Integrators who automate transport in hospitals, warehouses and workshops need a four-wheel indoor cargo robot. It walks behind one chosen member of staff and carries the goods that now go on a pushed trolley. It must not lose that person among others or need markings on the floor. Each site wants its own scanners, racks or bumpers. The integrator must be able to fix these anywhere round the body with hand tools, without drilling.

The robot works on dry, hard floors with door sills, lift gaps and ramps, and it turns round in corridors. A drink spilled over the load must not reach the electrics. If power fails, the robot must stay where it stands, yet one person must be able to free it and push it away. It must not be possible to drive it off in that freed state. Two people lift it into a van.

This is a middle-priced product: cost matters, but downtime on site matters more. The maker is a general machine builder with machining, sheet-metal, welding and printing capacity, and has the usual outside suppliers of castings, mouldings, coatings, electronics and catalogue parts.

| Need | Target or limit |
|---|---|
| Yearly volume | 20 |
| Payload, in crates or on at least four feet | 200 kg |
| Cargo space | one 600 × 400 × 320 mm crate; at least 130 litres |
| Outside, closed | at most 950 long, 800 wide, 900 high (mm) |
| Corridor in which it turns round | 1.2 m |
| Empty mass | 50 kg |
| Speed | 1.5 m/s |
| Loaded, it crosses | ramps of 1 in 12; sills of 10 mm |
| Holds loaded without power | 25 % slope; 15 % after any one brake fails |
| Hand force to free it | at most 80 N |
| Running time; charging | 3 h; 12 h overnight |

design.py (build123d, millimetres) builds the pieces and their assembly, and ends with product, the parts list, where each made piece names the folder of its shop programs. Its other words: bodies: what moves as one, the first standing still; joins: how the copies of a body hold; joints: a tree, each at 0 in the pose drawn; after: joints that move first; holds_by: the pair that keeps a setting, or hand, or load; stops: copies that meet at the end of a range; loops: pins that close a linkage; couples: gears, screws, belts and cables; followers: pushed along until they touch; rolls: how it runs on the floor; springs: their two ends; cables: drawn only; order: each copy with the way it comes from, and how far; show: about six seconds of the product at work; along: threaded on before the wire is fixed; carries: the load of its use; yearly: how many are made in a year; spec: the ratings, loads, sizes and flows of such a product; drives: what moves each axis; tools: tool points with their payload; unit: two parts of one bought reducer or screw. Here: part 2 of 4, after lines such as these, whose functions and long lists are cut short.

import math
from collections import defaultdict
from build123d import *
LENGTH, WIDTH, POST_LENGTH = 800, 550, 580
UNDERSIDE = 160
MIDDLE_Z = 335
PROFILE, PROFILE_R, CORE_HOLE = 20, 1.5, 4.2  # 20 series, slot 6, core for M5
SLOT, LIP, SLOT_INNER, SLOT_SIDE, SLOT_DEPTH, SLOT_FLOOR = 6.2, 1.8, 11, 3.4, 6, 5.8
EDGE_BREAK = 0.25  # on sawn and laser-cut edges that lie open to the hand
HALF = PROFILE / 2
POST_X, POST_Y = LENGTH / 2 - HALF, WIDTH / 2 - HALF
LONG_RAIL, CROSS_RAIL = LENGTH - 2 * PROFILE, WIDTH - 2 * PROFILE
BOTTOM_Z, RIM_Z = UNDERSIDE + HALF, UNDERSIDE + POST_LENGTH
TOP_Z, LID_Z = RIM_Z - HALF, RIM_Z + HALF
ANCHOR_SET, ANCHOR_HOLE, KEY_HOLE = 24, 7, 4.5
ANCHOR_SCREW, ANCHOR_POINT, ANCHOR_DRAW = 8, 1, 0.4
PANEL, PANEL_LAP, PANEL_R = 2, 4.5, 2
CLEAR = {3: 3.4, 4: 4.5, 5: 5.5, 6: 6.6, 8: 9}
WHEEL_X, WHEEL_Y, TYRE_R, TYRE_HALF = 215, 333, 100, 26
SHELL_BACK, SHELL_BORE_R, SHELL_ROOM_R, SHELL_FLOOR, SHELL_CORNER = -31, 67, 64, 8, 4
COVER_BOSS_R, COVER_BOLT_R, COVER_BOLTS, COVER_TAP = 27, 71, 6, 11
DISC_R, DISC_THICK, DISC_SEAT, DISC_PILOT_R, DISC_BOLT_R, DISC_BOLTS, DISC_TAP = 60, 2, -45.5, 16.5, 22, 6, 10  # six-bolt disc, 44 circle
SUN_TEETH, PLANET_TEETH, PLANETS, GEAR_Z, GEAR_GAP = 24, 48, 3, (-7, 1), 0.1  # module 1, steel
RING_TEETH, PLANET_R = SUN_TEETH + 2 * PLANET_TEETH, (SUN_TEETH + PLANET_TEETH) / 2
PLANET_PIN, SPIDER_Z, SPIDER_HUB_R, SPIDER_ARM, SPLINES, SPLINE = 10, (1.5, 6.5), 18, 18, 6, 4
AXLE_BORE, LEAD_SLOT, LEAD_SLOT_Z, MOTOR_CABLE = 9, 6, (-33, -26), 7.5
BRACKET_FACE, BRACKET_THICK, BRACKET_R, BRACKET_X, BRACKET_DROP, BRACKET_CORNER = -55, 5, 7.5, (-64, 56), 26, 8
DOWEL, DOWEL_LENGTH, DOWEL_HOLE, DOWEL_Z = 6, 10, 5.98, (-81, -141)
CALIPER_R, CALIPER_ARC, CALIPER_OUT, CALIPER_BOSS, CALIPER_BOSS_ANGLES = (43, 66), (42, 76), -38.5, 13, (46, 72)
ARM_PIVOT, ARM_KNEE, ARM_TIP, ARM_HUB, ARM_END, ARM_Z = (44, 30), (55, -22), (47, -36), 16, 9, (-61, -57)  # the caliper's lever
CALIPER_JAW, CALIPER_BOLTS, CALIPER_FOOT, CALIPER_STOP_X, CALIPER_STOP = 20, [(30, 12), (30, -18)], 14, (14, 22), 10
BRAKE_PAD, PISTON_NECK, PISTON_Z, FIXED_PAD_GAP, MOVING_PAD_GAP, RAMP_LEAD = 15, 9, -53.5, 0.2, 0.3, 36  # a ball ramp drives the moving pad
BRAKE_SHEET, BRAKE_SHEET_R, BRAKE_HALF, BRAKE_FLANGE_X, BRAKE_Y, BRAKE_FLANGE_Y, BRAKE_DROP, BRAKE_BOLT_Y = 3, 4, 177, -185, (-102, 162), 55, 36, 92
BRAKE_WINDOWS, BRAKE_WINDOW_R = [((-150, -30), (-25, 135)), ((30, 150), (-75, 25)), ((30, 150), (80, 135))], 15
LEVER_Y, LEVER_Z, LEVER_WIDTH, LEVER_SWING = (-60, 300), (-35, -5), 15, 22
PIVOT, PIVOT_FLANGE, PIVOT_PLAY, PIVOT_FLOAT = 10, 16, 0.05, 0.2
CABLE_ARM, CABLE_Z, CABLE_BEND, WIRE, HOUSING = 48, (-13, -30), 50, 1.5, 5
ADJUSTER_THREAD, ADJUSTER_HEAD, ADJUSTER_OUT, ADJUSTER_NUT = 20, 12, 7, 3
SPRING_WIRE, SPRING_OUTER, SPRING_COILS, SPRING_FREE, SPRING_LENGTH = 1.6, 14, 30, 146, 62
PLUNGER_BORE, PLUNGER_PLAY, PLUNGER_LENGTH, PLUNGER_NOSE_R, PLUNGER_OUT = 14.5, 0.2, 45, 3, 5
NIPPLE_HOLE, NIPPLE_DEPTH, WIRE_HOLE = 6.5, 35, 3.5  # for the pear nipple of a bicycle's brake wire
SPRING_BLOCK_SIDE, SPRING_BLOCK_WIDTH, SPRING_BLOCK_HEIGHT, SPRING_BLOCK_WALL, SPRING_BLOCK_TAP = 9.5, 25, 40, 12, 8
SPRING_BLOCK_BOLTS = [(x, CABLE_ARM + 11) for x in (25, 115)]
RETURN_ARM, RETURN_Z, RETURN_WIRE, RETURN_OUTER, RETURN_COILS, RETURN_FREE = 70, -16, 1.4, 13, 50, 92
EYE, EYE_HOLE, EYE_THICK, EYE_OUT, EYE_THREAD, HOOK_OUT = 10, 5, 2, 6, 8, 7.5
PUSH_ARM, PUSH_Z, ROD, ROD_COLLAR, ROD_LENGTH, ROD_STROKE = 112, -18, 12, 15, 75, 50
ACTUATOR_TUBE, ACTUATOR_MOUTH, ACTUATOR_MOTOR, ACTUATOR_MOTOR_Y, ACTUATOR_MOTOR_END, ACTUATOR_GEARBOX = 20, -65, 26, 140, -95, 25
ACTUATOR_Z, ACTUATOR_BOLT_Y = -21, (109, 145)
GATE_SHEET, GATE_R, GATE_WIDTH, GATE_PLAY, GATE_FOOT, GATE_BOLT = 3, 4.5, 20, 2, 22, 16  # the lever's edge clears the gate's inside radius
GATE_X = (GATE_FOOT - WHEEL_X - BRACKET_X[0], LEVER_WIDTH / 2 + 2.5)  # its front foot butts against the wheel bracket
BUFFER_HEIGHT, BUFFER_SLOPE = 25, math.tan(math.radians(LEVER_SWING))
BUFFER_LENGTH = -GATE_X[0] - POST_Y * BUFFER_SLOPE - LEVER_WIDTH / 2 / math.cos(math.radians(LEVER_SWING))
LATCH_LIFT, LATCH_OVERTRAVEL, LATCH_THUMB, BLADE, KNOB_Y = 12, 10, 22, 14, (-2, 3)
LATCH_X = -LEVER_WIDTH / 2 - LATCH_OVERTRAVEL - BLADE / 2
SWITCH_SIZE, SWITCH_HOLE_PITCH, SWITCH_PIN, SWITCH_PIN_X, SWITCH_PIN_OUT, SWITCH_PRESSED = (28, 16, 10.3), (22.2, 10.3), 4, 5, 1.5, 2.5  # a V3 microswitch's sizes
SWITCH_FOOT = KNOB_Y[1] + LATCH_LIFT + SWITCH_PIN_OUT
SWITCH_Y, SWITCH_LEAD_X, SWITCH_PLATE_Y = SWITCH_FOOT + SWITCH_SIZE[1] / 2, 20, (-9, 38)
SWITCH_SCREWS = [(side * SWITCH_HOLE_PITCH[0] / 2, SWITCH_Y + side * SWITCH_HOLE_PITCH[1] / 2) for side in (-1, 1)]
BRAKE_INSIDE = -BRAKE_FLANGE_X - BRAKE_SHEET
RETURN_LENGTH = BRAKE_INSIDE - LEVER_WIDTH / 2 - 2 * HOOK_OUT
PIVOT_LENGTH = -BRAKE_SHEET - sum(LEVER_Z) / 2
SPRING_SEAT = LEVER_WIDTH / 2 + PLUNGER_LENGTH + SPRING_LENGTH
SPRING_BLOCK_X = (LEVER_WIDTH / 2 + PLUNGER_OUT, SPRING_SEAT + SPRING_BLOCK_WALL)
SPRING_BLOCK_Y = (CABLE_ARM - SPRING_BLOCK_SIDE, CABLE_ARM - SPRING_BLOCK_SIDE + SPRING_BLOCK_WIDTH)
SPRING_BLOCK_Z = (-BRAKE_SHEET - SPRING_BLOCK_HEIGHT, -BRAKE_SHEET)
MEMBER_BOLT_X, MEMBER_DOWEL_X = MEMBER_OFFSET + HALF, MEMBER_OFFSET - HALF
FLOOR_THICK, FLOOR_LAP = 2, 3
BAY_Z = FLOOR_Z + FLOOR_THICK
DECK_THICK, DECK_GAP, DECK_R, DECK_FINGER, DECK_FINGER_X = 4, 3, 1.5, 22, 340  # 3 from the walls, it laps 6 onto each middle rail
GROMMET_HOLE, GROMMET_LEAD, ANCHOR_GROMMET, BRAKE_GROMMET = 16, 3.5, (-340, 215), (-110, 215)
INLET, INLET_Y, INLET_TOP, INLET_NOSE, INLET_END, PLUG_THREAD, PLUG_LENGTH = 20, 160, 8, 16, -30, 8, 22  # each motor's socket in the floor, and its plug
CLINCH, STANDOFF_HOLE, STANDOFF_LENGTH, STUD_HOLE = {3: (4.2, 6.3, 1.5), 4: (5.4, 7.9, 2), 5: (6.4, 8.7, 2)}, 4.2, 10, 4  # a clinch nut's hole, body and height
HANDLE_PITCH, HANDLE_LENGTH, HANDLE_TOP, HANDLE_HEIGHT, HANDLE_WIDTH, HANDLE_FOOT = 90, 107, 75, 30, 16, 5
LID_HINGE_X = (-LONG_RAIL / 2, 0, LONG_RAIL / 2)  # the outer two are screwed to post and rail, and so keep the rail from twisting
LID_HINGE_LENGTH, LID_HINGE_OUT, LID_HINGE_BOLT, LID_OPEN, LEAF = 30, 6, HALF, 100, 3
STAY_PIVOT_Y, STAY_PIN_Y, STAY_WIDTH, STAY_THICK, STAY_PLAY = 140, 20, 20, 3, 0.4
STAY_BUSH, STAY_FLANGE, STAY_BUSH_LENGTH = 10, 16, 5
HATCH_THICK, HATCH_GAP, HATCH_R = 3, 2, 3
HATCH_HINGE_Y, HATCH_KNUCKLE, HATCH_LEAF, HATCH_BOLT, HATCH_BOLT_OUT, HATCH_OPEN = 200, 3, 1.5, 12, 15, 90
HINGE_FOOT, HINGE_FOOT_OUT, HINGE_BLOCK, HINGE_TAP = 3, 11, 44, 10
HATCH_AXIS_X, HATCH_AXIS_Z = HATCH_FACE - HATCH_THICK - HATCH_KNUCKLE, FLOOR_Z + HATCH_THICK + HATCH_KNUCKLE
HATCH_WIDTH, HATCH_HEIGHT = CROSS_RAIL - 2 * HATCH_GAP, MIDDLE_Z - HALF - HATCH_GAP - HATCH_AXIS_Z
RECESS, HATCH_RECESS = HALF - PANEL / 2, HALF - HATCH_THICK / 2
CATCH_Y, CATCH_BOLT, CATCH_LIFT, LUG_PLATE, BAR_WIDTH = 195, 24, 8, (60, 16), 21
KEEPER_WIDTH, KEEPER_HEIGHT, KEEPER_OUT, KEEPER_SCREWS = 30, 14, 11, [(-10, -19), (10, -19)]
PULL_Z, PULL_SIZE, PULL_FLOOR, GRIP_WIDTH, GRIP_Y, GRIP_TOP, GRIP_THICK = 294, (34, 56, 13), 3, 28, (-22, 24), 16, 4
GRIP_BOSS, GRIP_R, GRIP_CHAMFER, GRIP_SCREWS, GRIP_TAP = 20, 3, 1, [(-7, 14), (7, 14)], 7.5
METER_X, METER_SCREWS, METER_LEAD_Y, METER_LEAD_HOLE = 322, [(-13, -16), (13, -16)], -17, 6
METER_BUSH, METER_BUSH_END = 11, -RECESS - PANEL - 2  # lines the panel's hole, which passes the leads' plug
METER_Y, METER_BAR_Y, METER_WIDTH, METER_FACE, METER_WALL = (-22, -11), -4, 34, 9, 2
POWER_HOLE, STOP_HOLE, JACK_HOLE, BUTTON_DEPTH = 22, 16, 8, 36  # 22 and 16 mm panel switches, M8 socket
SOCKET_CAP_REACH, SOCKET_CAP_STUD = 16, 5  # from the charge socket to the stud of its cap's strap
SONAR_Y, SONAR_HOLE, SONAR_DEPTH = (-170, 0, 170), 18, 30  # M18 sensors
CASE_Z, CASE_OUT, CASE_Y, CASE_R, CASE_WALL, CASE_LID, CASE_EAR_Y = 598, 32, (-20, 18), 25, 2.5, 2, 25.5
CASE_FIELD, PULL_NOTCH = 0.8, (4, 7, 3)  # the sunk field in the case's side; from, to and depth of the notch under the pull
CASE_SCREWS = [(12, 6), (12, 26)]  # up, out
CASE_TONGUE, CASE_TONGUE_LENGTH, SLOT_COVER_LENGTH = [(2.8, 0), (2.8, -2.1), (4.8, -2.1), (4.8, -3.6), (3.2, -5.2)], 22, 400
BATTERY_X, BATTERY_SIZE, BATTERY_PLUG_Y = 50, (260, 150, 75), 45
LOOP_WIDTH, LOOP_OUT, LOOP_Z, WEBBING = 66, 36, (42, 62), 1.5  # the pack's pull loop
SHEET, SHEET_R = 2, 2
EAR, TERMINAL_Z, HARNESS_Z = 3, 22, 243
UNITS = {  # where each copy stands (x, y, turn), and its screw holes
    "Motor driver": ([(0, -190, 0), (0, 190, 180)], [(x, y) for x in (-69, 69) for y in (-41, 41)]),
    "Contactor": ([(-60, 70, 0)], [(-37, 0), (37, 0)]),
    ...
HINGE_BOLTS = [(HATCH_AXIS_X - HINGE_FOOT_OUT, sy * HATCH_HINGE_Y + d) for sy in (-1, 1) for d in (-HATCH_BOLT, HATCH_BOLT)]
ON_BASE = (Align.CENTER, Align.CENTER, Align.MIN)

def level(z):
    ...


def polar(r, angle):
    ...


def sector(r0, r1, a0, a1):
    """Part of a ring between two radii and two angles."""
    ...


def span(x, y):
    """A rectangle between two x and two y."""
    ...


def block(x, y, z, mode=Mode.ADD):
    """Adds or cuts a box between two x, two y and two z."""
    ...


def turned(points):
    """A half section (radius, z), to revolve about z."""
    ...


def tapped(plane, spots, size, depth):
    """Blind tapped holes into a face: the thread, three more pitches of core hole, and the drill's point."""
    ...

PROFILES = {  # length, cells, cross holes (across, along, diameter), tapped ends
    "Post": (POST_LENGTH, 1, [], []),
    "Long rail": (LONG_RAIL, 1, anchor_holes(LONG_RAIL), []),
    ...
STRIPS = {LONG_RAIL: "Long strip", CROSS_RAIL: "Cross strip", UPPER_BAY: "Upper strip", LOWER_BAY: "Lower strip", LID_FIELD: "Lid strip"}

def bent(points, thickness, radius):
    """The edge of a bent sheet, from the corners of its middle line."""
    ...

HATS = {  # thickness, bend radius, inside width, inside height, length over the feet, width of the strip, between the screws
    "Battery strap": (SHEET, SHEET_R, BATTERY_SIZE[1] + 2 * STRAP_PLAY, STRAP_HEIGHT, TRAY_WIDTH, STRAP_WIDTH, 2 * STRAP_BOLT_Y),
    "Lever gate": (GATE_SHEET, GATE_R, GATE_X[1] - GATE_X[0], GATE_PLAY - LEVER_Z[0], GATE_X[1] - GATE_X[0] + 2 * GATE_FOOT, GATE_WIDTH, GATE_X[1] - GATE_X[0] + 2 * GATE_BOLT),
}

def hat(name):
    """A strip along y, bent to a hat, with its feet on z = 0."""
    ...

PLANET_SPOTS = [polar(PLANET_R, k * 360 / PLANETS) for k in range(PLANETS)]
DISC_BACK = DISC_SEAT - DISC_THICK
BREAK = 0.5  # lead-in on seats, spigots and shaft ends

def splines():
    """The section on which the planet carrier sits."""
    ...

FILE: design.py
def make_planet_carrier():
    """Stands still on the axle's splines, so that the ring gear turns the wheel."""
    with BuildPart() as part:
        with BuildSketch(level(SPIDER_Z[0])):
            Circle(SPIDER_HUB_R)
            with PolarLocations(PLANET_R / 2, PLANETS):
                SlotCenterToCenter(PLANET_R, SPIDER_ARM)
            add(splines(), mode=Mode.SUBTRACT)
        extrude(amount=SPIDER_Z[1] - SPIDER_Z[0])
        with Locations(*[(x, y, GEAR_Z[0]) for x, y in PLANET_SPOTS]):
            Cylinder(PLANET_PIN / 2, SPIDER_Z[0] - GEAR_Z[0], align=ON_BASE)
    return part.part


def make_ring_gear():
    return ring(RING_TEETH + 2 * GEAR_GAP, 2 * SHELL_BORE_R, GEAR_Z[1] - GEAR_Z[0])


def make_caliper():
    """Two jaws astride the disc, bridged by two bosses with a window between; a foot on the bracket, which ends in the cable's stop."""
    (inner, outer), (start, end), (first, second) = CALIPER_R, CALIPER_ARC, CALIPER_BOSS_ANGLES
    gap, stop_y, cable_z = (DISC_BACK - 1, DISC_SEAT + 1), ARM_TIP[1], sum(ARM_Z) / 2
    spine = [ARM_PIVOT, *CALIPER_BOLTS, (CALIPER_STOP_X[1], stop_y)]
    with BuildPart() as part:
        with BuildSketch(level(BRACKET_FACE)):
            add(sector(inner, outer, start, end))
            SlotArc(Edge.make_line(ARM_PIVOT, polar(math.hypot(*ARM_PIVOT), first)), CALIPER_JAW)
            with Locations(*[polar(outer, angle) for angle in CALIPER_BOSS_ANGLES]):
                Circle(CALIPER_BOSS / 2)
        extrude(amount=CALIPER_OUT - BRACKET_FACE)
        extrude(level(gap[0]) * sector(inner - 2, DISC_R + 1.5, 0, 90), amount=gap[1] - gap[0], mode=Mode.SUBTRACT)
        extrude(level(gap[0] - 3) * sector(DISC_R - 4, outer + 1, first + 7, second - 7), amount=gap[1] - gap[0] + 6, mode=Mode.SUBTRACT)
        with BuildSketch(level(BRACKET_FACE)):
            for ends in zip(spine, spine[1:]):
                SlotArc(Edge.make_line(*ends), CALIPER_FOOT)
            Circle(COVER_BOSS_R + 1, mode=Mode.SUBTRACT)
            with Locations(*CALIPER_BOLTS):
                Circle(5 / 2, mode=Mode.SUBTRACT)
        extrude(amount=gap[0] - BRACKET_FACE)
        block(CALIPER_STOP_X, (stop_y - CALIPER_STOP / 2, stop_y + CALIPER_STOP / 2), (cable_z - CALIPER_STOP / 2, gap[0]))
        with Locations(Pos(CALIPER_STOP_X[0], stop_y, cable_z) * Rot(Y=-90)):
            CounterBoreHole((WIRE + 1) / 2, (HOUSING + 0.2) / 2, 4, CALIPER_STOP)
        for diameter, z in ((PISTON_NECK, BRACKET_FACE), (BRAKE_PAD, PISTON_Z)):
            with Locations((*ARM_PIVOT, z)):
                Cylinder((diameter + 0.1) / 2, gap[0] - z, align=ON_BASE, mode=Mode.SUBTRACT)
        with Locations((*ARM_PIVOT, DISC_SEAT + FIXED_PAD_GAP)):
            Cylinder(BRAKE_PAD / 2, gap[1] - DISC_SEAT - FIXED_PAD_GAP, align=ON_BASE)
    return part.part


def make_caliper_lever():
    """The hanging lever with the piston and pad that its ball ramp drives onto the disc; the ramp is left out"""
    with BuildPart() as part:
        with BuildSketch(level(ARM_Z[0])):
            for end in (ARM_PIVOT, ARM_TIP):
                SlotArc(Edge.make_line(ARM_KNEE, end), ARM_END)
            with Locations(ARM_PIVOT):
                Circle(ARM_HUB / 2)
        extrude(amount=ARM_Z[1] - ARM_Z[0])
        for diameter, z in ((PISTON_NECK, ARM_Z[1]), (BRAKE_PAD, PISTON_Z)):
            with Locations((*ARM_PIVOT, z)):
                Cylinder(diameter / 2, DISC_BACK - MOVING_PAD_GAP - z, align=ON_BASE)
        with BuildSketch(level(ARM_Z[0])), Locations(ARM_TIP):
            RegularPolygon(8 / 2, 6, major_radius=False)  # the cable's pinch bolt
        extrude(amount=-3.5)
    return part.part


# ---------------------------------------------------------------- Brake linkage, about the lever's pivot on the frame's underside

BRAKE_BOLTS = [(sx * (WHEEL_X - MEMBER_BOLT_X), sy * BRAKE_BOLT_Y) for sx in (-1, 1) for sy in (-1, 1)]
FLANGE_HOLES = [(RETURN_ARM, RETURN_Z, CLINCH[4][0]), *[(y, ACTUATOR_Z, CLEAR[4]) for y in ACTUATOR_BOLT_Y]]  # y, z, diameter


def brake_frame_top():
    """The brake frame's top, without its flange."""
    with BuildSketch() as shape:
        add(span((-BRAKE_HALF, BRAKE_HALF), BRAKE_Y))
        for x, y in BRAKE_WINDOWS:
            with Locations((sum(x) / 2, sum(y) / 2)):
                RectangleRounded(x[1] - x[0], y[1] - y[0], BRAKE_WINDOW_R, mode=Mode.SUBTRACT)
        with Locations(*BRAKE_BOLTS):
            Circle(CLEAR[5] / 2, mode=Mode.SUBTRACT)
        with Locations(*[(side * x, side * y) for side in (-1, 1) for x, y in SPRING_BLOCK_BOLTS]):
            Circle(CLEAR[4] / 2, mode=Mode.SUBTRACT)
        Circle(CLINCH[5][0] / 2, mode=Mode.SUBTRACT)
    return shape.sketch


def cut_edges(sheet, thickness):
    """Both rims of a sheet's outline and windows. Its round holes are left out, since a clinch nut needs a sharp one."""
    def across(edge):
        return math.isclose(edge.length, thickness)

    return [edge for face in sheet.faces() if any(map(across, face.edges())) for edge in face.edges() if not across(edge) and not edge.is_closed]


def make_brake_frame():
    """Its flange, at the front, carries the actuator and the return spring."""
    leg, top = BRAKE_FLANGE_X + BRAKE_SHEET / 2, -BRAKE_SHEET / 2
    with BuildPart() as part:
        extrude(brake_frame_top(), amount=-BRAKE_SHEET)
        edge = bent([(leg, -BRAKE_DROP), (leg, top), (-BRAKE_HALF, top)], BRAKE_SHEET, BRAKE_SHEET_R)
        extrude(Plane.XZ.offset(-(BRAKE_FLANGE_Y + BRAKE_Y[1]) / 2) * edge, amount=(BRAKE_Y[1] - BRAKE_FLANGE_Y) / 2, both=True)
        chamfer(cut_edges(part, BRAKE_SHEET), EDGE_BREAK)
        for y, z, diameter in FLANGE_HOLES:
            with Locations((leg, y, z)):
                Cylinder(diameter / 2, BRAKE_SHEET, rotation=(0, 90, 0), mode=Mode.SUBTRACT)
    return part.part


def make_brake_lever():
    """It only pushes the plungers, and can leave them. Its long end stands out under the right bottom rail, where a hand releases all four brakes."""
    with BuildPart() as part:
        block((-LEVER_WIDTH / 2, LEVER_WIDTH / 2), LEVER_Y, LEVER_Z)
        chamfer(part.edges(), EDGE_BREAK)
        Hole(PIVOT / 2)
        with Locations((0, RETURN_ARM, RETURN_Z)):
            Cylinder(4 / 2, LEVER_WIDTH, rotation=(0, 90, 0), mode=Mode.SUBTRACT)
    return part.part


def make_spring_block():
    """Guides the springs and plungers of one axle's two brakes; their cables' adjusters screw into its end."""
    mouth, end = SPRING_BLOCK_X
    with BuildPart() as part:
        block(SPRING_BLOCK_X, SPRING_BLOCK_Y, SPRING_BLOCK_Z)
        with Locations(*[Pos(mouth, CABLE_ARM, z) * Rot(Y=-90) for z in CABLE_Z]):
            CounterSinkHole(PLUNGER_BORE / 2, PLUNGER_BORE / 2 + BREAK, SPRING_SEAT - mouth, counter_sink_angle=90)
            Hole(6 / 2, end - mouth)
        tapped(level(SPRING_BLOCK_Z[1]), SPRING_BLOCK_BOLTS, 4, SPRING_BLOCK_TAP)
    return part.part


PLUNGER_R = (PLUNGER_BORE - PLUNGER_PLAY) / 2
NIPPLE_SEAT = NIPPLE_DEPTH + 0.3 * (NIPPLE_HOLE - WIRE_HOLE)


def make_brake_plunger():
    """Its rounded nose, at the origin, meets the lever; the wire's nipple sits inside."""
    with BuildPart() as part:
        with BuildSketch(Plane.XZ) as section:
            Polygon((NIPPLE_HOLE / 2, 0), (PLUNGER_R, 0), (PLUNGER_R, PLUNGER_LENGTH - BREAK), (PLUNGER_R - BREAK, PLUNGER_LENGTH), (WIRE_HOLE / 2, PLUNGER_LENGTH),
                    (WIRE_HOLE / 2, NIPPLE_SEAT), (NIPPLE_HOLE / 2, NIPPLE_DEPTH), align=None)
            fillet(section.vertices().sort_by_distance((PLUNGER_R, 0, 0))[0], PLUNGER_NOSE_R)
        revolve(axis=Axis.Z)
    return part.part


def pivot_section():
    neck, under_flange = (PIVOT - PIVOT_PLAY) / 2, (LEVER_Z[1] - LEVER_Z[0]) / 2 + PIVOT_FLOAT
    return [(neck - BREAK, 0), (neck, BREAK), (neck, under_flange), (PIVOT_FLANGE / 2, under_flange), (PIVOT_FLANGE / 2, PIVOT_LENGTH)]


def make_pivot_bush():
    """Two are clamped end to end, and the lever turns on them."""
    with BuildPart() as part:
        revolve(turned([(CLEAR[5] / 2, 0), *pivot_section(), (CLEAR[5] / 2, PIVOT_LENGTH)]), Axis.Z)
    return part.part


def make_lever_gate():
    """Guards the lever's long end, and carries the buffer that ends its swing."""
    return hat("Lever gate")


def make_lever_buffer():
    """Rubber of 60 Shore A, glued to the gate's leg with cyanoacrylate. Its end is mitred, so that the lever lands flat on it."""
    half = GATE_WIDTH / 2
    with BuildPart() as part:
        with BuildSketch(Plane.XZ):
            Polygon((-half, 0), (half, 0), *[(x, BUFFER_LENGTH - x * BUFFER_SLOPE) for x in (half, -half)], align=None)
        extrude(amount=BUFFER_HEIGHT / 2, both=True)
    return part.part


def make_brake_spring():
    return ring(SPRING_OUTER - 2 * SPRING_WIRE, SPRING_OUTER, SPRING_LENGTH)


def make_return_spring():
    return ring(RETURN_OUTER - 2 * RETURN_WIRE, RETURN_OUTER, RETURN_LENGTH)


def make_spring_eye():
    with BuildPart() as part:
        revolve(turned([(0, -EYE_THREAD), (2 - BREAK, -EYE_THREAD), (2, BREAK - EYE_THREAD), (2, 0), (4, 0), (4, 2), (0, 2)]), Axis.Z)
        with BuildSketch(Plane.YZ), Locations((0, EYE_OUT)):
            Circle(EYE / 2)
            Circle(EYE_HOLE / 2, mode=Mode.SUBTRACT)
        extrude(amount=EYE_THICK / 2, both=True)
    return part.part


def make_cable_adjuster():
    """A hollow M6 screw; the cable's housing ends in its head."""
    bore, cup = (WIRE + 1) / 2, (HOUSING + 0.2) / 2
    with BuildPart() as part:
        revolve(turned([(bore, -ADJUSTER_THREAD), (3 - BREAK, -ADJUSTER_THREAD), (3, BREAK - ADJUSTER_THREAD), (3, 0), (5, 0), (5, ADJUSTER_HEAD), (cup, ADJUSTER_HEAD),
                        (cup, ADJUSTER_HEAD / 2), (bore, ADJUSTER_HEAD / 2)]), Axis.Z)
    return part.part


def make_brake_actuator():
    """Gearbox with the clutch, motor, and the rod's tube."""
    back, collar = -BRAKE_INSIDE, -LEVER_WIDTH / 2 - ROD_LENGTH
    with BuildPart() as part:
        with BuildSketch(Plane.YZ.offset(back)):
            with Locations(((PUSH_ARM + ACTUATOR_MOTOR_Y) / 2, ACTUATOR_Z)):
                RectangleRounded(ACTUATOR_MOTOR_Y - PUSH_ARM + ACTUATOR_MOTOR + 2, ACTUATOR_MOTOR + 2, 4)
        extrude(amount=ACTUATOR_GEARBOX)
        for y, z, diameter, end in ((PUSH_ARM, PUSH_Z, ACTUATOR_TUBE, ACTUATOR_MOUTH), (ACTUATOR_MOTOR_Y, ACTUATOR_Z, ACTUATOR_MOTOR, ACTUATOR_MOTOR_END)):
            with Locations(Pos(back, y, z) * Rot(Y=90)):
                Cylinder(diameter / 2, end - back, align=ON_BASE)
        with Locations(Pos(collar - ROD_STROKE, PUSH_ARM, PUSH_Z) * Rot(Y=90)):
            Cylinder((ROD_COLLAR + 0.2) / 2, ROD_STROKE + ROD, align=ON_BASE, mode=Mode.SUBTRACT)
            Cylinder((ROD + 0.1) / 2, ROD_STROKE + ROD_LENGTH, align=ON_BASE, mode=Mode.SUBTRACT)
        tapped(Plane((back, 0, 0), x_dir=(0, -1, 0), z_dir=(-1, 0, 0)), [(-y, ACTUATOR_Z) for y in ACTUATOR_BOLT_Y], 4, 8)
    return part.part


def make_actuator_rod():
    """Its round nose, at the origin, only pushes: the lever can leave it."""
    with BuildPart() as part:
        with BuildSketch(Plane.XZ):
            with BuildLine():
                Polyline((0, 0), (0, -ROD_LENGTH), (ROD_COLLAR / 2, -ROD_LENGTH), (ROD_COLLAR / 2, ROD - ROD_LENGTH), (ROD / 2, ROD - ROD_LENGTH), (ROD / 2, -ROD / 2))
                RadiusArc((ROD / 2, -ROD / 2), (0, 0), -ROD / 2)
            make_face()
        revolve(axis=Axis.Z)
    return part.part


# ---------------------------------------------------------------- Hatch and fittings. A fitting's z points out of its wall, and y up.

def make_hatch():
    """x across, y up from the hinge line."""
    with BuildPart() as part:
        with BuildSketch():
            RectangleRounded(HATCH_WIDTH, HATCH_HEIGHT, HATCH_R, align=(Align.CENTER, Align.MIN))
            with Locations(*HATCH_STUDS):
                Circle(STUD_HOLE / 2, mode=Mode.SUBTRACT)
            with Locations(*HATCH_KEEPER_HOLES):
                Circle(CLEAR[3] / 2, mode=Mode.SUBTRACT)
        extrude(amount=HATCH_THICK)
        with Locations(*[Pos(spot) * Rot(X=180) for spot in HATCH_PULL_HOLES]):
            CounterSinkHole(CLEAR[3] / 2, 6.7 / 2, counter_sink_angle=90)
    return part.part


HATCH_STUDS = [(y, HATCH_BOLT_OUT) for _, y in HINGE_BOLTS]
HATCH_KEEPER_HOLES = [(sy * CATCH_Y + x, MIDDLE_Z + y - HATCH_AXIS_Z) for sy in (-1, 1) for x, y in KEEPER_SCREWS]
HATCH_PULL_HOLES = [(x, PULL_Z + y - HATCH_AXIS_Z) for x, y in GRIP_SCREWS]


def make_keeper():
    top = -HALF - HATCH_GAP
    with BuildPart() as part:
        block((-KEEPER_WIDTH / 2, KEEPER_WIDTH / 2), (top - KEEPER_HEIGHT, top), (-HATCH_RECESS, KEEPER_OUT))
        chamfer(part.edges().filter_by(Axis.X).group_by(Axis.Y)[0].sort_by(Axis.Z)[-1], 5)
        block((-7.6, 7.6), (top - 7, top), (3.9, 8.1), Mode.SUBTRACT)
        with Locations(*[(x, y, -HATCH_RECESS) for x, y in KEEPER_SCREWS]):
            Cylinder(2.3 / 2, 9, align=ON_BASE, mode=Mode.SUBTRACT)
    return part.part


def make_pull_base():
    width, height, depth = PULL_SIZE
    with BuildPart() as part:
        with BuildSketch():
            RectangleRounded(width, height, 2)
        extrude(amount=depth)
        chamfer(part.edges().group_by(Axis.Z)[-1], 0.8)
        block((-GRIP_WIDTH / 2 - 0.3, GRIP_WIDTH / 2 + 0.3), (-height / 2, GRIP_Y[1] + 0.3), (PULL_FLOOR, depth), Mode.SUBTRACT)
        block((-width, width), (-height / 2, PULL_NOTCH[2] - height / 2), PULL_NOTCH[:2], Mode.SUBTRACT)
        with Locations(*[(x, y, PULL_FLOOR) for x, y in GRIP_SCREWS]):
            Hole(CLEAR[3] / 2)
    return part.part


def make_pull_grip():
    """A paddle that a finger hooks from below."""
    with BuildPart() as part:
        with BuildSketch(level(PULL_FLOOR)):
            with Locations((0, sum(GRIP_Y) / 2)):
                RectangleRounded(GRIP_WIDTH, GRIP_Y[1] - GRIP_Y[0], GRIP_R)
        extrude(amount=GRIP_TOP - PULL_FLOOR)
        chamfer(part.edges().group_by(Axis.Z)[-1], GRIP_CHAMFER)
        block((-GRIP_WIDTH, GRIP_WIDTH), (GRIP_Y[0], GRIP_Y[1] - GRIP_BOSS), (PULL_FLOOR, GRIP_TOP - GRIP_THICK), Mode.SUBTRACT)
        tapped(Plane((0, 0, PULL_FLOOR), x_dir=(-1, 0, 0), z_dir=(0, 0, -1)), GRIP_SCREWS, 3, GRIP_TAP)
    return part.part


def lug_plate():
    """The two-screw foot of the catches and the meter holder."""
    with BuildSketch() as shape:
        RectangleRounded(*LUG_PLATE, 4)
        with GridLocations(2 * CATCH_BOLT, 0, 2, 1):
            Circle(CLEAR[4] / 2, mode=Mode.SUBTRACT)
    return shape.sketch


def bolt_body(lift):
    with BuildPart() as part:
        extrude(lug_plate(), amount=LEAF)
        block((-14, 14), (-HALF, -2), (0, 10))
        block((-BLADE / 2 - 0.1, BLADE / 2 + 0.1), (-HALF, -2), (4.4, 7.6), Mode.SUBTRACT)
        block((-2.1, 2.1), (-9, -6.5 + lift), (1.4, 4.4), Mode.SUBTRACT)
    return part.part


def slide_bolt(lift, thumb=9.5):
    with BuildPart() as part:
        block((-BAR_WIDTH / 2, BAR_WIDTH / 2), KNOB_Y, (3.2, thumb))
        fillet(part.edges().filter_by(Axis.X).group_by(Axis.Y)[-1], 2)
        block((-BLADE / 2, BLADE / 2), (-HALF - lift, -2), (4.5, 7.5))
        chamfer(part.edges().filter_by(Axis.X).group_by(Axis.Y)[0], 1)
        block((-2, 2), (-9, -6.5), (1.5, 4.5))
    return part.part


def make_catch_body():
    return bolt_body(CATCH_LIFT)


def make_catch_bolt():
    return slide_bolt(CATCH_LIFT)


def make_release_latch():
    return bolt_body(LATCH_LIFT)


def make_release_bolt():
    return slide_bolt(LATCH_LIFT, LATCH_THUMB)


def make_switch_plate():
    """Lies under the release latch, and holds the switch over the bolt's knob"""
    with BuildPart() as part:
        with BuildSketch():
            with Locations((0, sum(SWITCH_PLATE_Y) / 2)):
                RectangleRounded(LUG_PLATE[0] + 2, SWITCH_PLATE_Y[1] - SWITCH_PLATE_Y[0], 4)
            with GridLocations(2 * CATCH_BOLT, 0, 2, 1):
                Circle(CLEAR[4] / 2, mode=Mode.SUBTRACT)
            with Locations(*SWITCH_SCREWS):
                Circle(CLINCH[3][0] / 2, mode=Mode.SUBTRACT)
        extrude(amount=SHEET)
    return part.part


SWITCH_PIN_PLACE = Pos(SWITCH_PIN_X, SWITCH_FOOT, SWITCH_SIZE[2] / 2) * Rot(X=-90)


def make_release_switch():
    """Closed only while the raised bolt presses its pin"""
    length, height, thick = SWITCH_SIZE
    with BuildPart() as part:
        with BuildSketch(), Locations((0, SWITCH_Y)):
            RectangleRounded(length, height, 2)
        extrude(amount=thick)
        with Locations(*SWITCH_SCREWS):
            Hole(3.1 / 2)
        with Locations(SWITCH_PIN_PLACE):
            Cylinder(SWITCH_PIN / 2 + 0.05, SWITCH_PIN, align=ON_BASE, mode=Mode.SUBTRACT)
        with Locations(SWITCH_PIN_PLACE * Pos(0, 0, SWITCH_PIN)):
            Cylinder(SWITCH_PIN / 2 + 0.8, SWITCH_PRESSED + 2 * SWITCH_PIN_OUT, align=ON_BASE, mode=Mode.SUBTRACT)
    return part.part


def make_switch_pin():
    stem, tip, collar = SWITCH_PIN / 2, -SWITCH_PIN_OUT, SWITCH_PIN + SWITCH_PRESSED
    with BuildPart() as part:
        revolve(turned([(0, tip), (stem - BREAK, tip), (stem, tip + BREAK), (stem, collar), (stem + 0.7, collar), (stem + 0.7, collar + SWITCH_PIN_OUT),
                        (0, collar + SWITCH_PIN_OUT)]), Axis.Z)
    return part.part


def make_meter_holder():
    """The meter slides in from below, its leads in a slot that is open to the mouth."""
    (low, high), pocket = METER_Y, METER_WIDTH / 2 + 0.3
    with BuildPart() as part:
        extrude(lug_plate(), amount=LEAF)
        block((-pocket - METER_WALL, pocket + METER_WALL), (low, high + METER_WALL), (0, METER_FACE + METER_WALL))
        block((-pocket - METER_WALL, pocket + METER_WALL), (high, 0), (0, LEAF))
        block((-8, 8), (low - METER_WALL, -HALF - 0.5), (0.5 - RECESS, 0))
        block((-pocket, pocket), (low, high), (LEAF, METER_FACE), Mode.SUBTRACT)
        block((-BAR_WIDTH / 2 - 0.3, BAR_WIDTH / 2 + 0.3), (high, high + METER_WALL), (LEAF, METER_FACE), Mode.SUBTRACT)
        with Locations((0, METER_LEAD_Y, METER_BUSH_END)):
            Cylinder(METER_BUSH / 2, -METER_BUSH_END, align=ON_BASE)
        with BuildSketch(level(METER_BUSH_END)):
            SlotCenterPoint((0, low), (0, METER_LEAD_Y), METER_LEAD_HOLE)
        extrude(amount=LEAF - METER_BUSH_END, mode=Mode.SUBTRACT)
        with Locations(*[(x, y, METER_FACE) for x, y in METER_SCREWS]):
            Cylinder(CLEAR[3] / 2, METER_WALL, align=ON_BASE, mode=Mode.SUBTRACT)
    return part.part


def make_meter():
    with BuildPart() as part:
        block((-BAR_WIDTH / 2, BAR_WIDTH / 2), (METER_Y[1], METER_BAR_Y), (LEAF + 0.3, METER_FACE))
        fillet(part.edges().filter_by(Axis.X).group_by(Axis.Y)[-1], 1.5)
        block((-METER_WIDTH / 2, METER_WIDTH / 2), (METER_Y[0] + 1, METER_Y[1]), (LEAF + 0.3, METER_FACE))
        with Locations(*[(x, y, METER_FACE) for x, y in METER_SCREWS]):
            Hole(3 / 2, 5)
    return part.part


def case_outline(inset):
    """The anchor case from the side (up, out), with its round lower front."""
    with BuildSketch() as shape:
        add(span((CASE_Y[0] + inset, CASE_Y[1] - inset), (inset, CASE_OUT - inset)))
        front = shape.vertices().group_by(Axis.Y)[-1].sort_by(Axis.X)
        fillet(front[0], CASE_R - inset)
        fillet(shape.vertices().group_by(Axis.X)[-1].sort_by(Axis.Y)[-1], 3.5 - inset)
    return shape.sketch

def make_anchor_case():
    """Plastic, so that the antenna inside sees the wristband. A T behind the lips of the post's slot takes knocks."""
    mouth = Plane.YZ.offset(CASE_LID - HALF)
    with BuildPart() as part:
        extrude(mouth * case_outline(0), amount=PROFILE - CASE_LID)
        with BuildSketch(mouth):
            add(case_outline(CASE_WALL))
            with Locations(*CASE_SCREWS):
                Circle(4, mode=Mode.SUBTRACT)
        extrude(amount=PROFILE - CASE_LID - CASE_WALL, mode=Mode.SUBTRACT)
        with BuildSketch(mouth):
            with Locations(*CASE_SCREWS):
                Circle(2.3 / 2)
        extrude(amount=10, mode=Mode.SUBTRACT)
        extrude(Plane.YZ.offset(HALF) * case_outline(CASE_WALL), amount=-CASE_FIELD, mode=Mode.SUBTRACT)
        block((1.5, HALF - CASE_WALL), (-4, 4), (11, 21))
        block((CASE_LID - HALF, HALF - CASE_LID), (CASE_Y[1], CASE_EAR_Y + 6.5), (0, LEAF))
        with BuildSketch(Plane.XZ.offset(-CASE_Y[1])):
            Polygon(*CASE_TONGUE, *[(-x, z) for x, z in CASE_TONGUE[::-1]], align=None)
        extrude(amount=CASE_TONGUE_LENGTH)
        block((-2.8, 2.8), (CASE_Y[0], -9), (0, 7), Mode.SUBTRACT)
        with Locations((0, CASE_EAR_Y, LEAF)):
            Hole(CLEAR[4] / 2, LEAF)
    return part.part


def make_anchor_lid():
    with BuildPart() as part:
        with BuildSketch(Plane.YZ.offset(-HALF)):
            add(case_outline(0))
            with Locations(*CASE_SCREWS):
                Circle(CLEAR[3] / 2, mode=Mode.SUBTRACT)
        extrude(amount=CASE_LID)
    return part.part


def make_anchor_module():
    with BuildPart() as part:
        block((0.5, 1.5), (-7, 6), (4, 24))
        block((-1.5, 0.5), (-6, 5), (6, 20))
    return part.part


def make_handle():
    outer = [(HANDLE_LENGTH / 2, 0), (HANDLE_LENGTH / 2 - 1, 14), (HANDLE_TOP / 2, HANDLE_HEIGHT)]
    inner = [(HANDLE_TOP / 2 - 5, HANDLE_HEIGHT - 6), (HANDLE_TOP / 2 - 2, 0)]
    with BuildPart() as part:
        with BuildSketch(Plane.XZ) as side:
            Polygon(*outer, *[(-x, z) for x, z in outer[::-1] + inner[::-1]], *inner, align=None)
            fillet(side.vertices().filter_by_position(Axis.Y, 1, HANDLE_HEIGHT), 2.5)
        extrude(amount=HANDLE_WIDTH / 2, both=True)
        with BuildSketch():
            RectangleRounded(HANDLE_LENGTH, HANDLE_WIDTH, 6)
        extrude(amount=HANDLE_HEIGHT, mode=Mode.INTERSECT)
        with BuildSketch(level(HANDLE_FOOT)):
            with GridLocations(HANDLE_PITCH - 1, 0, 2, 1):
                RectangleRounded(12, 12, 3)
        extrude(amount=HANDLE_HEIGHT, mode=Mode.SUBTRACT)
        with Locations((-HANDLE_PITCH / 2, 0, HANDLE_FOOT), (HANDLE_PITCH / 2, 0, HANDLE_FOOT)):
            Hole(CLEAR[5] / 2, HANDLE_FOOT)
    return part.part


def hinge_leaf(plate_x, plate_y, length, knuckle, holes, pinned):
    """One leaf about the z axis. The pinned leaf has the end knuckles and the pin, the other the middle knuckle."""
    third = length / 6
    own = [(-length / 2, -third - 0.1), (third + 0.1, length / 2)] if pinned else [(-third, third)]
    other = [(-third - 0.1, third + 0.1)] if pinned else [(-length / 2, -third), (third, length / 2)]
    with BuildPart() as leaf:
        block(plate_x, plate_y, (-length / 2, length / 2))
        for low, high in other:
            with Locations((0, 0, low)):
                Cylinder(knuckle + 0.3, high - low, align=ON_BASE, mode=Mode.SUBTRACT)
        for low, high in own:
            with Locations((0, 0, low)):
                Cylinder(knuckle, high - low, align=ON_BASE)
        Cylinder(knuckle / 2 - 0.04 * pinned, length, mode=Mode.ADD if pinned else Mode.SUBTRACT)
        with Locations(*holes):
            Cylinder(CLEAR[4] / 2, 2 * LEAF + 1, mode=Mode.SUBTRACT)
    return leaf.part


def lid_leaf(up):
    holes = [Location((LEAF / 2 - LID_HINGE_OUT, up * HALF, z), (0, 90, 0)) for z in (-LID_HINGE_BOLT, LID_HINGE_BOLT)]
    return hinge_leaf((-LID_HINGE_OUT, LEAF - LID_HINGE_OUT), sorted((up * 0.3, up * 19)), LID_HINGE_LENGTH, LID_HINGE_OUT - 0.4, holes, up < 0)


def make_lid_hinge_base():
    return lid_leaf(-1)


def make_lid_hinge_leaf():
    return lid_leaf(1)


def stay_reach(opening):
    """From the stay's pivot on the lid to its pin on the body, with the lid open by that angle."""
    pivot = Vector(STAY_PIVOT_Y - WIDTH / 2 - LID_HINGE_OUT, LID_Z - RIM_Z).rotate(Axis.Z, -opening)
    return (pivot - Vector(STAY_PIN_Y - WIDTH / 2 - LID_HINGE_OUT, TOP_Z - RIM_Z)).length


def make_lid_stay():
    """A slotted link along x from its pivot; the slot's far end stops the lid."""
    near, far, slot = stay_reach(0) - 3, stay_reach(LID_OPEN) - STAY_PLAY / 2, STAY_BUSH + STAY_PLAY
    with BuildPart() as part:
        with BuildSketch():
            SlotCenterPoint((far / 2, 0), (far + 3, 0), STAY_WIDTH)
            Circle(slot / 2, mode=Mode.SUBTRACT)
            SlotCenterPoint(((near + far) / 2, 0), (far, 0), slot, mode=Mode.SUBTRACT)
        extrude(amount=STAY_THICK)
    return part.part


def bush_section():
    neck = STAY_THICK + 0.4
    return [(STAY_BUSH / 2 - 0.3, 0), (STAY_BUSH / 2, 0.3), (STAY_BUSH / 2, neck), (STAY_FLANGE / 2, neck), (STAY_FLANGE / 2, STAY_BUSH_LENGTH)]


def make_stay_bush():
    with BuildPart() as part:
        revolve(turned([(CLEAR[5] / 2, 0), *bush_section(), (CLEAR[5] / 2, STAY_BUSH_LENGTH)]), Axis.Z)
    return part.part


HINGE_BLOCK_HOLES = [(HATCH_AXIS_X - HINGE_FOOT_OUT - LONG_RAIL / 2, y) for y in (-HATCH_BOLT, HATCH_BOLT)]


def make_hinge_block():
    """Lies under the floor against the rear rail, and holds a hinge down when a hand leans on the open hatch."""
    with BuildPart() as part:
        block((-PROFILE, 0), (-HINGE_BLOCK / 2, HINGE_BLOCK / 2), (-HALF, HALF))
        Cylinder(CLEAR[5] / 2, 2 * PROFILE, rotation=(0, 90, 0), mode=Mode.SUBTRACT)
        tapped(level(HALF), HINGE_BLOCK_HOLES, 4, HINGE_TAP)
    return part.part


def make_hatch_hinge_base():
    low = BAY_Z - HATCH_AXIS_Z
    holes = [Location((-HINGE_FOOT_OUT, low, z), (90, 0, 0)) for z in (-HATCH_BOLT, HATCH_BOLT)]
    return hinge_leaf((-HINGE_FOOT_OUT - 8, -0.8), (low, low + HINGE_FOOT), 40, HATCH_KNUCKLE - 0.1, holes, True)


def make_hatch_hinge_leaf():
    holes = [Location((HATCH_KNUCKLE, HATCH_BOLT_OUT, z), (0, 90, 0)) for z in (-HATCH_BOLT, HATCH_BOLT)]
    return hinge_leaf((HATCH_KNUCKLE - HATCH_LEAF, HATCH_KNUCKLE), (0, HATCH_BOLT_OUT + 7), 40, HATCH_KNUCKLE - 0.1, holes, False)


def panel_barrel(thread, bezel, depth, well=0):
    """A threaded barrel with a bezel on the panel's face, and a well for its cap."""
    front = [(well / 2, 0.5), (well / 2, 2.5)] if well else []
    with BuildPart() as part:
        revolve(turned([(0, 0.5 if well else 2.5), *front, (bezel / 2 - 1.2, 2.5), (bezel / 2, 1), (bezel / 2, 0), (thread / 2, 0), (thread / 2, -14),
                        (thread / 2 - 2, -14), (thread / 2 - 2, -depth), (0, -depth)]), Axis.Z)
    return part.part


def button_cap(diameter):
    with BuildPart() as part:
        with Locations((0, 0, 0.5)):
            Cylinder(diameter / 2, 3, align=ON_BASE)
        fillet(part.edges().group_by(Axis.Z)[-1], 1)
    return part.part


def make_power_button():
    return panel_barrel(POWER_HOLE, 28, BUTTON_DEPTH, 17)


def make_stop_button():
    return panel_barrel(STOP_HOLE, 19, BUTTON_DEPTH, 12)


def make_sonar():
    return panel_barrel(SONAR_HOLE, 23, SONAR_DEPTH)


def make_socket_cap():
    """Plugs the charge socket and covers its bezel. Its strap ends in a stud that snaps into the panel."""
    neck, strap = SOCKET_CAP_STUD / 2, 1.5
    with BuildPart() as part:
        revolve(turned([(0, 3.5), (6, 3.5), (7, 2.5), (7, 0), (5.2, 0), (5.2, 2), (2.8, 2), (2.8, -3), (1.3, -3), (1.3, 2), (0, 2)]), Axis.Z)
        block((-SOCKET_CAP_REACH, -6), (-2.5, 2.5), (0, strap))
        with Locations((-SOCKET_CAP_REACH, 0, 0)):
            Cylinder(neck + 1.5, strap, align=ON_BASE)
        with Locations((-SOCKET_CAP_REACH, 0, -PANEL)):
            Cylinder(neck, PANEL, align=ON_BASE)
        with Locations((-SOCKET_CAP_REACH, 0, -PANEL - 2.5)):
            Cone(neck - 0.5, neck + 0.4, 2.5, align=ON_BASE)
    return part.part


def make_charge_socket():
    with BuildPart() as part:
        revolve(turned([(0, -7), (2.8, -7), (2.8, 2), (5, 2), (5, 0), (4, 0), (4, -8), (3.25, -8), (3.25, -13), (0, -13)]), Axis.Z)
    return part.part


# ---------------------------------------------------------------- Bought electrics, each on its own foot

def foot(name, width, depth):
    with BuildSketch() as shape:
        RectangleRounded(width, depth, 4)
        with Locations(*UNITS[name][1]):
            Circle(CLEAR[4] / 2, mode=Mode.SUBTRACT)
    return shape.sketch


def make_motor_driver():
    with BuildPart() as part:
        extrude(foot("Motor driver", 150, 97), amount=EAR)
        block((-62, 62), (-48, 48), (EAR, 33))
        with Locations((0, 0, 28)), GridLocations(0, 8, 1, 11):
            Box(110, 4, 5, align=ON_BASE, mode=Mode.SUBTRACT)
        block((-75, 75), (15, 35), (15, 29))  # phase sockets
        block((-72, 72), (-12, 2), (18, 26))  # Hall sockets
        block((-10, 10), (48, 58), (15, 29))  # supply socket
        block((-46, -34), (48, 55), (18, 26))  # bus socket
    return part.part


def make_contactor():
    with BuildPart() as part:
        extrude(foot("Contactor", 86, 24), amount=EAR)
        with BuildSketch():
            RectangleRounded(60, 42, 10)
        extrude(amount=34)
        with Locations((-15, 0, 34), (15, 0, 34)):
            Cylinder(9, 6, align=ON_BASE)  # shrouded studs
        block((-4, 4), (10, 18), (34, 40))  # coil socket
    return part.part


def make_converter():
    with BuildPart() as part:
        extrude(foot("Converter", 94, 30), amount=EAR)
        block((-35, 35), (-30, 30), (0, 28))
        with Locations((0, 0, 23)), GridLocations(0, 7, 1, 8):
            Box(36, 3.5, 5, align=ON_BASE, mode=Mode.SUBTRACT)
        for x in (-27, 27):
            block((x - 5, x + 5), (-20, 20), (28, 36))  # output and input terminals
    return part.part


def make_distribution_block():
    with BuildPart() as part:
        extrude(foot("Distribution block", 66, 24), amount=EAR)
        block((-19, 19), (-35, 35), (0, 30))
        block((-1.5, 1.5), (-35, 35), (30, 36))  # barrier between the poles
    return part.part


def make_fuse_holder():
    with BuildPart() as part:
        extrude(foot("Fuse holder", 52, 20), amount=EAR)
        with BuildSketch():
            RectangleRounded(26, 70, 4)
        extrude(amount=32)
        chamfer(part.edges().group_by(Axis.Z)[-1], 2)
    return part.part


def make_charge_fuse():
    with BuildPart() as part:
        extrude(foot("Charge fuse", 40, 16), amount=EAR)
        with BuildSketch():
            RectangleRounded(18, 36, 3)
        extrude(amount=24)
        chamfer(part.edges().group_by(Axis.Z)[-1], 1)
    return part.part


def make_tap_fuse_block():
    with BuildPart() as part:
        extrude(foot("Tap fuse block", 20, 62), amount=EAR)
        block((-14, 14), (-17, 17), (0, 28))
        with Locations((0, 0, 28)), GridLocations(14, 0, 2, 1):
            Box(5, 11, 8, align=ON_BASE)  # mini blade fuses
    return part.part


def make_isolator():
    with BuildPart() as part:
        extrude(foot("Isolator", 24, 78), amount=EAR)
        with BuildSketch():
            RectangleRounded(52, 52, 6)
        extrude(amount=40)
        with Locations((0, 0, 40)):
            Cylinder(20, 6, align=ON_BASE)
            Box(38, 9, 20, align=ON_BASE)
    return part.part


def make_battery():
    length, width, height = BATTERY_SIZE
    with BuildPart() as part:
        block((0, length), (-width / 2, width / 2), (0, height))
        fillet(part.edges(), 5)
        block((length, length + 12), (BATTERY_PLUG_Y - 12, BATTERY_PLUG_Y + 12), (14, 26))  # XT90 socket
        block((length, length + 8), (-BATTERY_PLUG_Y - 6, -BATTERY_PLUG_Y + 6), (52, 60))  # XT30 charge socket
        loop = [(length, -LOOP_WIDTH / 2), (length + LOOP_OUT, -LOOP_WIDTH / 2), (length + LOOP_OUT, LOOP_WIDTH / 2), (length, LOOP_WIDTH / 2)]
        extrude(level(LOOP_Z[0]) * bent(loop, WEBBING, LOOP_OUT / 2), amount=LOOP_Z[1] - LOOP_Z[0], dir=(0, 0, 1))
    return part.part


# ---------------------------------------------------------------- Standard parts

def ring(bore, outside, height):
    with BuildPart() as part:
        with BuildSketch():
            Circle(outside / 2)
            Circle(bore / 2, mode=Mode.SUBTRACT)
        extrude(amount=height)
    return part.part


def bearing_ring(size, outer):
    bore, outside, width = size
    split = bore + 0.32 * (outside - bore)
    return ring(split + 0.5, outside, width) if outer else ring(bore, split, width)


def nut(thread, flats, height):
    with BuildPart() as part:
        with BuildSketch():
            RegularPolygon(flats / 2, 6, major_radius=False)
            Circle(thread / 2, mode=Mode.SUBTRACT)
        extrude(amount=height)
    return part.part


HEADS = {  # diameter, height, key
    "ISO4762": {5: (8.5, 5, 4), 6: (10, 6, 5), 8: (13, 8, 6)},
    "ISO7380": {3: (5.7, 1.65, 2), 4: (7.6, 2.2, 2.5), 5: (9.5, 2.75, 3), 6: (10.5, 3.3, 4)},
    "ISO10642": {3: (6.7, 1.85, 2), 4: (9, 2.5, 2.5)},
    "TAPPING": {2.9: (5.5, 2.4, 2)},
}
SCREWS = {  # standard, thread, length
    "Cap screw M5x10": ("ISO4762", 5, 10), "Cap screw M5x25": ("ISO4762", 5, 25), "Cap screw M5x35": ("ISO4762", 5, 35),
    "Cap screw M6x16": ("ISO4762", 6, 16), "Cap screw M8x30": ("ISO4762", 8, 30),
    "Button screw M3x6": ("ISO7380", 3, 6), "Button screw M3x16": ("ISO7380", 3, 16),
    "Button screw M4x8": ("ISO7380", 4, 8), "Button screw M4x10": ("ISO7380", 4, 10), "Button screw M4x12": ("ISO7380", 4, 12),
    "Button screw M5x8": ("ISO7380", 5, 8), "Button screw M5x10": ("ISO7380", 5, 10), "Button screw M5x30": ("ISO7380", 5, 30), "Button screw M5x40": ("ISO7380", 5, 40),
    "Button screw M6x16": ("ISO7380", 6, 16), "Flat screw M3x12": ("ISO10642", 3, 12), "Flat screw M4x8": ("ISO10642", 4, 8),
    "Tapping screw": ("TAPPING", 2.9, 9.5),
}


def screw(name):
    standard, thread, length = SCREWS[name]
    head, height, key = HEADS[standard][thread]
    if standard == "ISO10642":
        top, outline = 0, [(head / 2, 0), (thread / 2, -height)]
    else:
        crown, skirt = (0.45 * head, 0.9 * height) if standard == "ISO4762" else (0.25 * head, 0.3 * height)
        top, outline = height, [(crown, height), (head / 2, skirt), (head / 2, 0), (thread / 2, 0)]
    with BuildPart() as part:
        revolve(turned([(0, top), *outline, (thread / 2, 0.5 - length), (thread / 2 - 0.5, -length), (0, -length)]), Axis.Z)
        with BuildSketch(level(top)):
            RegularPolygon(key / 2, 6, major_radius=False)
        extrude(amount=-0.55 * height, mode=Mode.SUBTRACT)
    return part.part


def slot_nut(thread):
    """Slides along y in a 6 mm slot whose face is z = 0. A sprung ball keeps it where it is set; the ball is left out"""
    side = [(2.9, -0.2), (2.9, -LIP), (4.9, -LIP), (4.9, -3.6), (3.3, -5.2)]
    with BuildPart() as part:
        with BuildSketch(Plane.XZ):
            Polygon(*side, *[(-x, z) for x, z in side[::-1]], align=None)
        extrude(amount=5, both=True)
        Hole(thread / 2)
    return part.part


def make_anchor_pin():
    """Its head lies behind the lips of one profile, its shank in the core of the other. Its dimple lies short of the screw, which so draws it in."""
    shank = CORE_HOLE / 2 - 0.05
    with BuildPart() as part:
        revolve(turned([(0, -SLOT_SIDE), (4.2, -SLOT_SIDE), (4.7, 0.5 - SLOT_SIDE), (4.7, -LIP), (shank, -LIP), (shank, ANCHOR_SET + 5.5),
                        (shank - 0.5, ANCHOR_SET + 6), (0, ANCHOR_SET + 6)]), Axis.Z)
        with Locations(Pos(0, ANCHOR_POINT - ANCHOR_DRAW, ANCHOR_SET - ANCHOR_DRAW) * Rot(X=-90)):
            Cone(0.2, 2.7, 2.5, align=ON_BASE, mode=Mode.SUBTRACT)
    return part.part


def make_anchor_barrel():
    """Lies across the rail, with the pin through it and the screw in its head."""
    with BuildPart() as part:
        with BuildSketch(Plane.XZ.offset(-HALF)):
            with Locations((0, ANCHOR_SET)):
                Circle(ANCHOR_HOLE / 2 - 0.03)
        extrude(amount=PROFILE - 2)
        with BuildSketch(Plane.XZ.offset(-HALF)):
            with Locations((0, ANCHOR_SET)):
                Circle(4 / 2)
        extrude(amount=HALF + 1, mode=Mode.SUBTRACT)
        with Locations((0, 0, ANCHOR_SET)):
            Cylinder(CORE_HOLE / 2, 2 * ANCHOR_HOLE, mode=Mode.SUBTRACT)
    return part.part


def make_anchor_screw():
    with BuildPart() as part:
        revolve(turned([(0, 0), (1.6, 0), (2, -0.4), (2, 1.8 - ANCHOR_SCREW), (0.2, -ANCHOR_SCREW), (0, -ANCHOR_SCREW)]), Axis.Z)
        with BuildSketch():
            RegularPolygon(1, 6, major_radius=False)
        extrude(amount=-2.5, mode=Mode.SUBTRACT)
    return part.part


def clinch_nut(thread):
    shank, body, height = CLINCH[thread]
    with BuildPart() as part:
        revolve(turned([(thread / 2, -0.9), (shank / 2, -0.9), (shank / 2, 0), (body / 2, 0), (body / 2, height), (thread / 2, height)]), Axis.Z)
    return part.part


def make_dowel():
    with BuildPart() as part:
        Cylinder(DOWEL / 2, DOWEL_LENGTH, align=ON_BASE)
        chamfer(part.edges().filter_by(GeomType.CIRCLE), 0.6)
    return part.part


def make_stud():
    with BuildPart() as part:
        Cylinder(STUD_HOLE / 2, 10, align=ON_BASE)
    return part.part


def make_motor_socket():
    """Keyed, with three phase pins and six for the Hall board; its nose stands below the cross members, where fingers reach the plug's ring."""
    with BuildPart() as part:
        revolve(turned([(0, INLET_END), (INLET_NOSE / 2, INLET_END), (INLET_NOSE / 2, 0), (INLET / 2, 0), (INLET / 2, INLET_TOP), (0, INLET_TOP)]), Axis.Z)
        with BuildSketch():
            RegularPolygon(24 / 2, 6, major_radius=False)
        extrude(amount=-5)
    return part.part


def make_motor_plug():
    outside = INLET_NOSE / 2 + 3
    with BuildPart() as part:
        revolve(turned([(0, 0), (INLET_NOSE / 2, 0), (INLET_NOSE / 2, PLUG_THREAD), (outside, PLUG_THREAD), (outside, -PLUG_THREAD), (INLET_NOSE / 2, -PLUG_THREAD),
                        (MOTOR_CABLE / 2 + 1.5, -PLUG_LENGTH), (0, -PLUG_LENGTH)]), Axis.Z)
    return part.part


def make_grommet():
    """It is split, so that a lead goes in with its plug on, and closes on the lead."""
    neck, flange, bore = GROMMET_HOLE / 2, GROMMET_HOLE / 2 + 2, GROMMET_LEAD / 2
    with BuildPart() as part:
        revolve(turned([(bore, -2.5), (neck - 0.5, -2.5), (neck + 0.7, 0), (neck, 0), (neck, FLOOR_THICK), (flange, FLOOR_THICK), (flange - 1, FLOOR_THICK + 2),
                        (bore, FLOOR_THICK + 2)]), Axis.Z)
    return part.part


def make_deck_plug():
    """Shuts a finger hole."""
    neck = DECK_FINGER / 2
    with BuildPart() as part:
        revolve(turned([(0, DECK_THICK - 1), (neck - 2, DECK_THICK - 1), (neck - 2, -2.5), (neck - 0.5, -2.5), (neck + 0.7, 0), (neck, 0), (neck, DECK_THICK),
                        (neck + 3, DECK_THICK), (neck + 1, DECK_THICK + 1), (0, DECK_THICK + 1)]), Axis.Z)
    return part.part


# ================================================================ Where each copy goes, and in what order

UP, DOWN, REAR, FRONT, RIGHT, LEFT = (0, 0, 1), (0, 0, -1), (1, 0, 0), (-1, 0, 0), (0, 1, 0), (0, -1, 0)
FLIP = Rot(X=180)
places = defaultdict(list)
bodies = defaultdict(list, frame=[])
joins = []


def frame(origin, z, y=None):
    """A place whose z and y point as given; y is up, or to the right, if left out."""
    y = Vector(y or (RIGHT if z in (UP, DOWN) else UP))
    return Plane(origin, x_dir=y.cross(Vector(z)), z_dir=z).location


def point(place, *local):
    return [round(v, 3) for v in (place * Pos(*local)).position]


def way(place, local):
    return [round(b - a, 3) for a, b in zip(point(place, 0, 0, 0), point(place, *local))]


def put(name, place, body="frame"):
    """Places one more copy of a piece, and gives its name."""
    places[name].append(place)
    copy = f"{name}-{len(places[name])}"
    bodies[body].append(copy)
    return copy


def step(names, source=None, travel=0):
    names = [names] if isinstance(names, str) else names
    return {"put": names, "from": list(source), "travel": travel} if source else {"put": names}


def group(name, steps, source=None, travel=0):
    """Steps that build something aside and then bring it in."""
    return [{"group": name, "steps": steps}, step("@" + name, source, travel)]


def drive(name, spots, body="frame"):
    """A step that drives parallel screws."""
    return step([put(name, spot, body) for spot in spots], way(spots[0], UP), SCREWS[name][2] + 3)


def load_nuts(thread, spots, travel, body="frame"):
    """A step that slides nuts along one profile."""
    return step([put(f"Slot nut M{thread}", spot, body) for spot in spots], way(spots[0], RIGHT), travel)


def profile_behind(spot):
    """The copy of a profile whose core runs through that point."""
    for name, (length, *_) in PROFILES.items():
        for k, place in enumerate(places.get(name, []), 1):
            x, y, z = point(place.inverse(), *spot)
            if math.hypot(x, y) < 1 and 0 < z < length:
                return f"{name}-{k}"


def fit_anchors(ends):
    """Steps that fit anchor connectors to a rail; each end's z runs into the rail and its y out of the barrel's face."""
    barrels, pins = [put("Anchor barrel", end) for end in ends], [put("Anchor pin", end) for end in ends]
    cones = [put("Anchor screw", end * Pos(0, ANCHOR_POINT + ANCHOR_SCREW, ANCHOR_SET) * Rot(X=-90)) for end in ends]
    out = way(ends[0], RIGHT)
    return [step(barrels, out, PROFILE), *[step(pin, way(end, DOWN), ANCHOR_SET + 8) for pin, end in zip(pins, ends)], step(cones, out, HALF + 2)]


def rail(name, middle, along, out, cell=0):
    """Places a rail by its middle; gives its name and the steps that fit its two anchors."""
    length = PROFILES[name][0]
    place = frame(middle, along, out) * Pos(0, 0, -length / 2)
    return put(name, place), fit_anchors([place * Pos(cell, 0, 0), place * Pos(cell, 0, length) * Rot(Y=180)])


def glazed(name, middle, width, height, body="frame"):
    """Places a panel in its opening; gives its name and the steps that push its four strips on."""
    copy = put(name, middle * Pos(0, 0, -PANEL / 2), body)
    steps = [step(copy)]
    for turn, length, reach in ((0, width, height), (90, height, width), (180, width, height), (270, height, width)):
        edge = middle * Rot(Z=turn) * Pos(-length / 2, reach / 2) * Rot(Y=90)
        edging = put(STRIPS[length], edge, body)
        joins.append([edging, copy, "clamp"])
        steps.append(step(edging, way(edge, RIGHT), 8))
    return copy, steps


def down_the_posts(name, steps, z):
    return group(name, steps, UP, RIM_Z - z + 10)


SIDES = ((-1, "left", LEFT), (1, "right", RIGHT))
ENDS = ((-1, "front", FRONT), (1, "rear", REAR))
WHEELS = {f"{end} {side}": frame((sx * WHEEL_X, sy * WHEEL_Y, TYRE_R), out) for sx, end, _ in ENDS for sy, side, out in SIDES}
CATCHES = {side: frame((LENGTH / 2, sy * CATCH_Y, MIDDLE_Z), REAR) for sy, side, _ in SIDES}
LINKAGE = Pos(0, 0, UNDERSIDE)
GATE = LINKAGE * Pos(sum(GATE_X) / 2, POST_Y) * Rot(Z=90) * FLIP
GATE_FEET = [GATE * Pos(0, sy * HATS["Lever gate"][-1] / 2) for sy in (-1, 1)]
LATCH_SEAT = frame((LATCH_X, WIDTH / 2, BOTTOM_Z), RIGHT)
LATCH = LATCH_SEAT * Pos(0, 0, SHEET)
METER = frame((METER_X, -WIDTH / 2, MIDDLE_Z), LEFT)
CASES = {side: frame((-LENGTH / 2, sy * POST_Y, CASE_Z), FRONT) for sy, side, _ in SIDES}
LID_HINGE_XS = [x + d for x in LID_HINGE_X for d in (-LID_HINGE_BOLT, LID_HINGE_BOLT)]
LID_AXIS = (0, WIDTH / 2 + LID_HINGE_OUT, RIM_Z)
STAY_PIVOT, STAY_PIN = frame((-LENGTH / 2, STAY_PIVOT_Y, LID_Z), FRONT, RIGHT), frame((-LENGTH / 2, STAY_PIN_Y, TOP_Z), FRONT, RIGHT)
STAY_WAY = (STAY_PIN.position - STAY_PIVOT.position).normalized()


def lugs(place, z=0):
    return [place * Pos(x, 0, z) * Rot(Z=90) for x in (-CATCH_BOLT, CATCH_BOLT)]
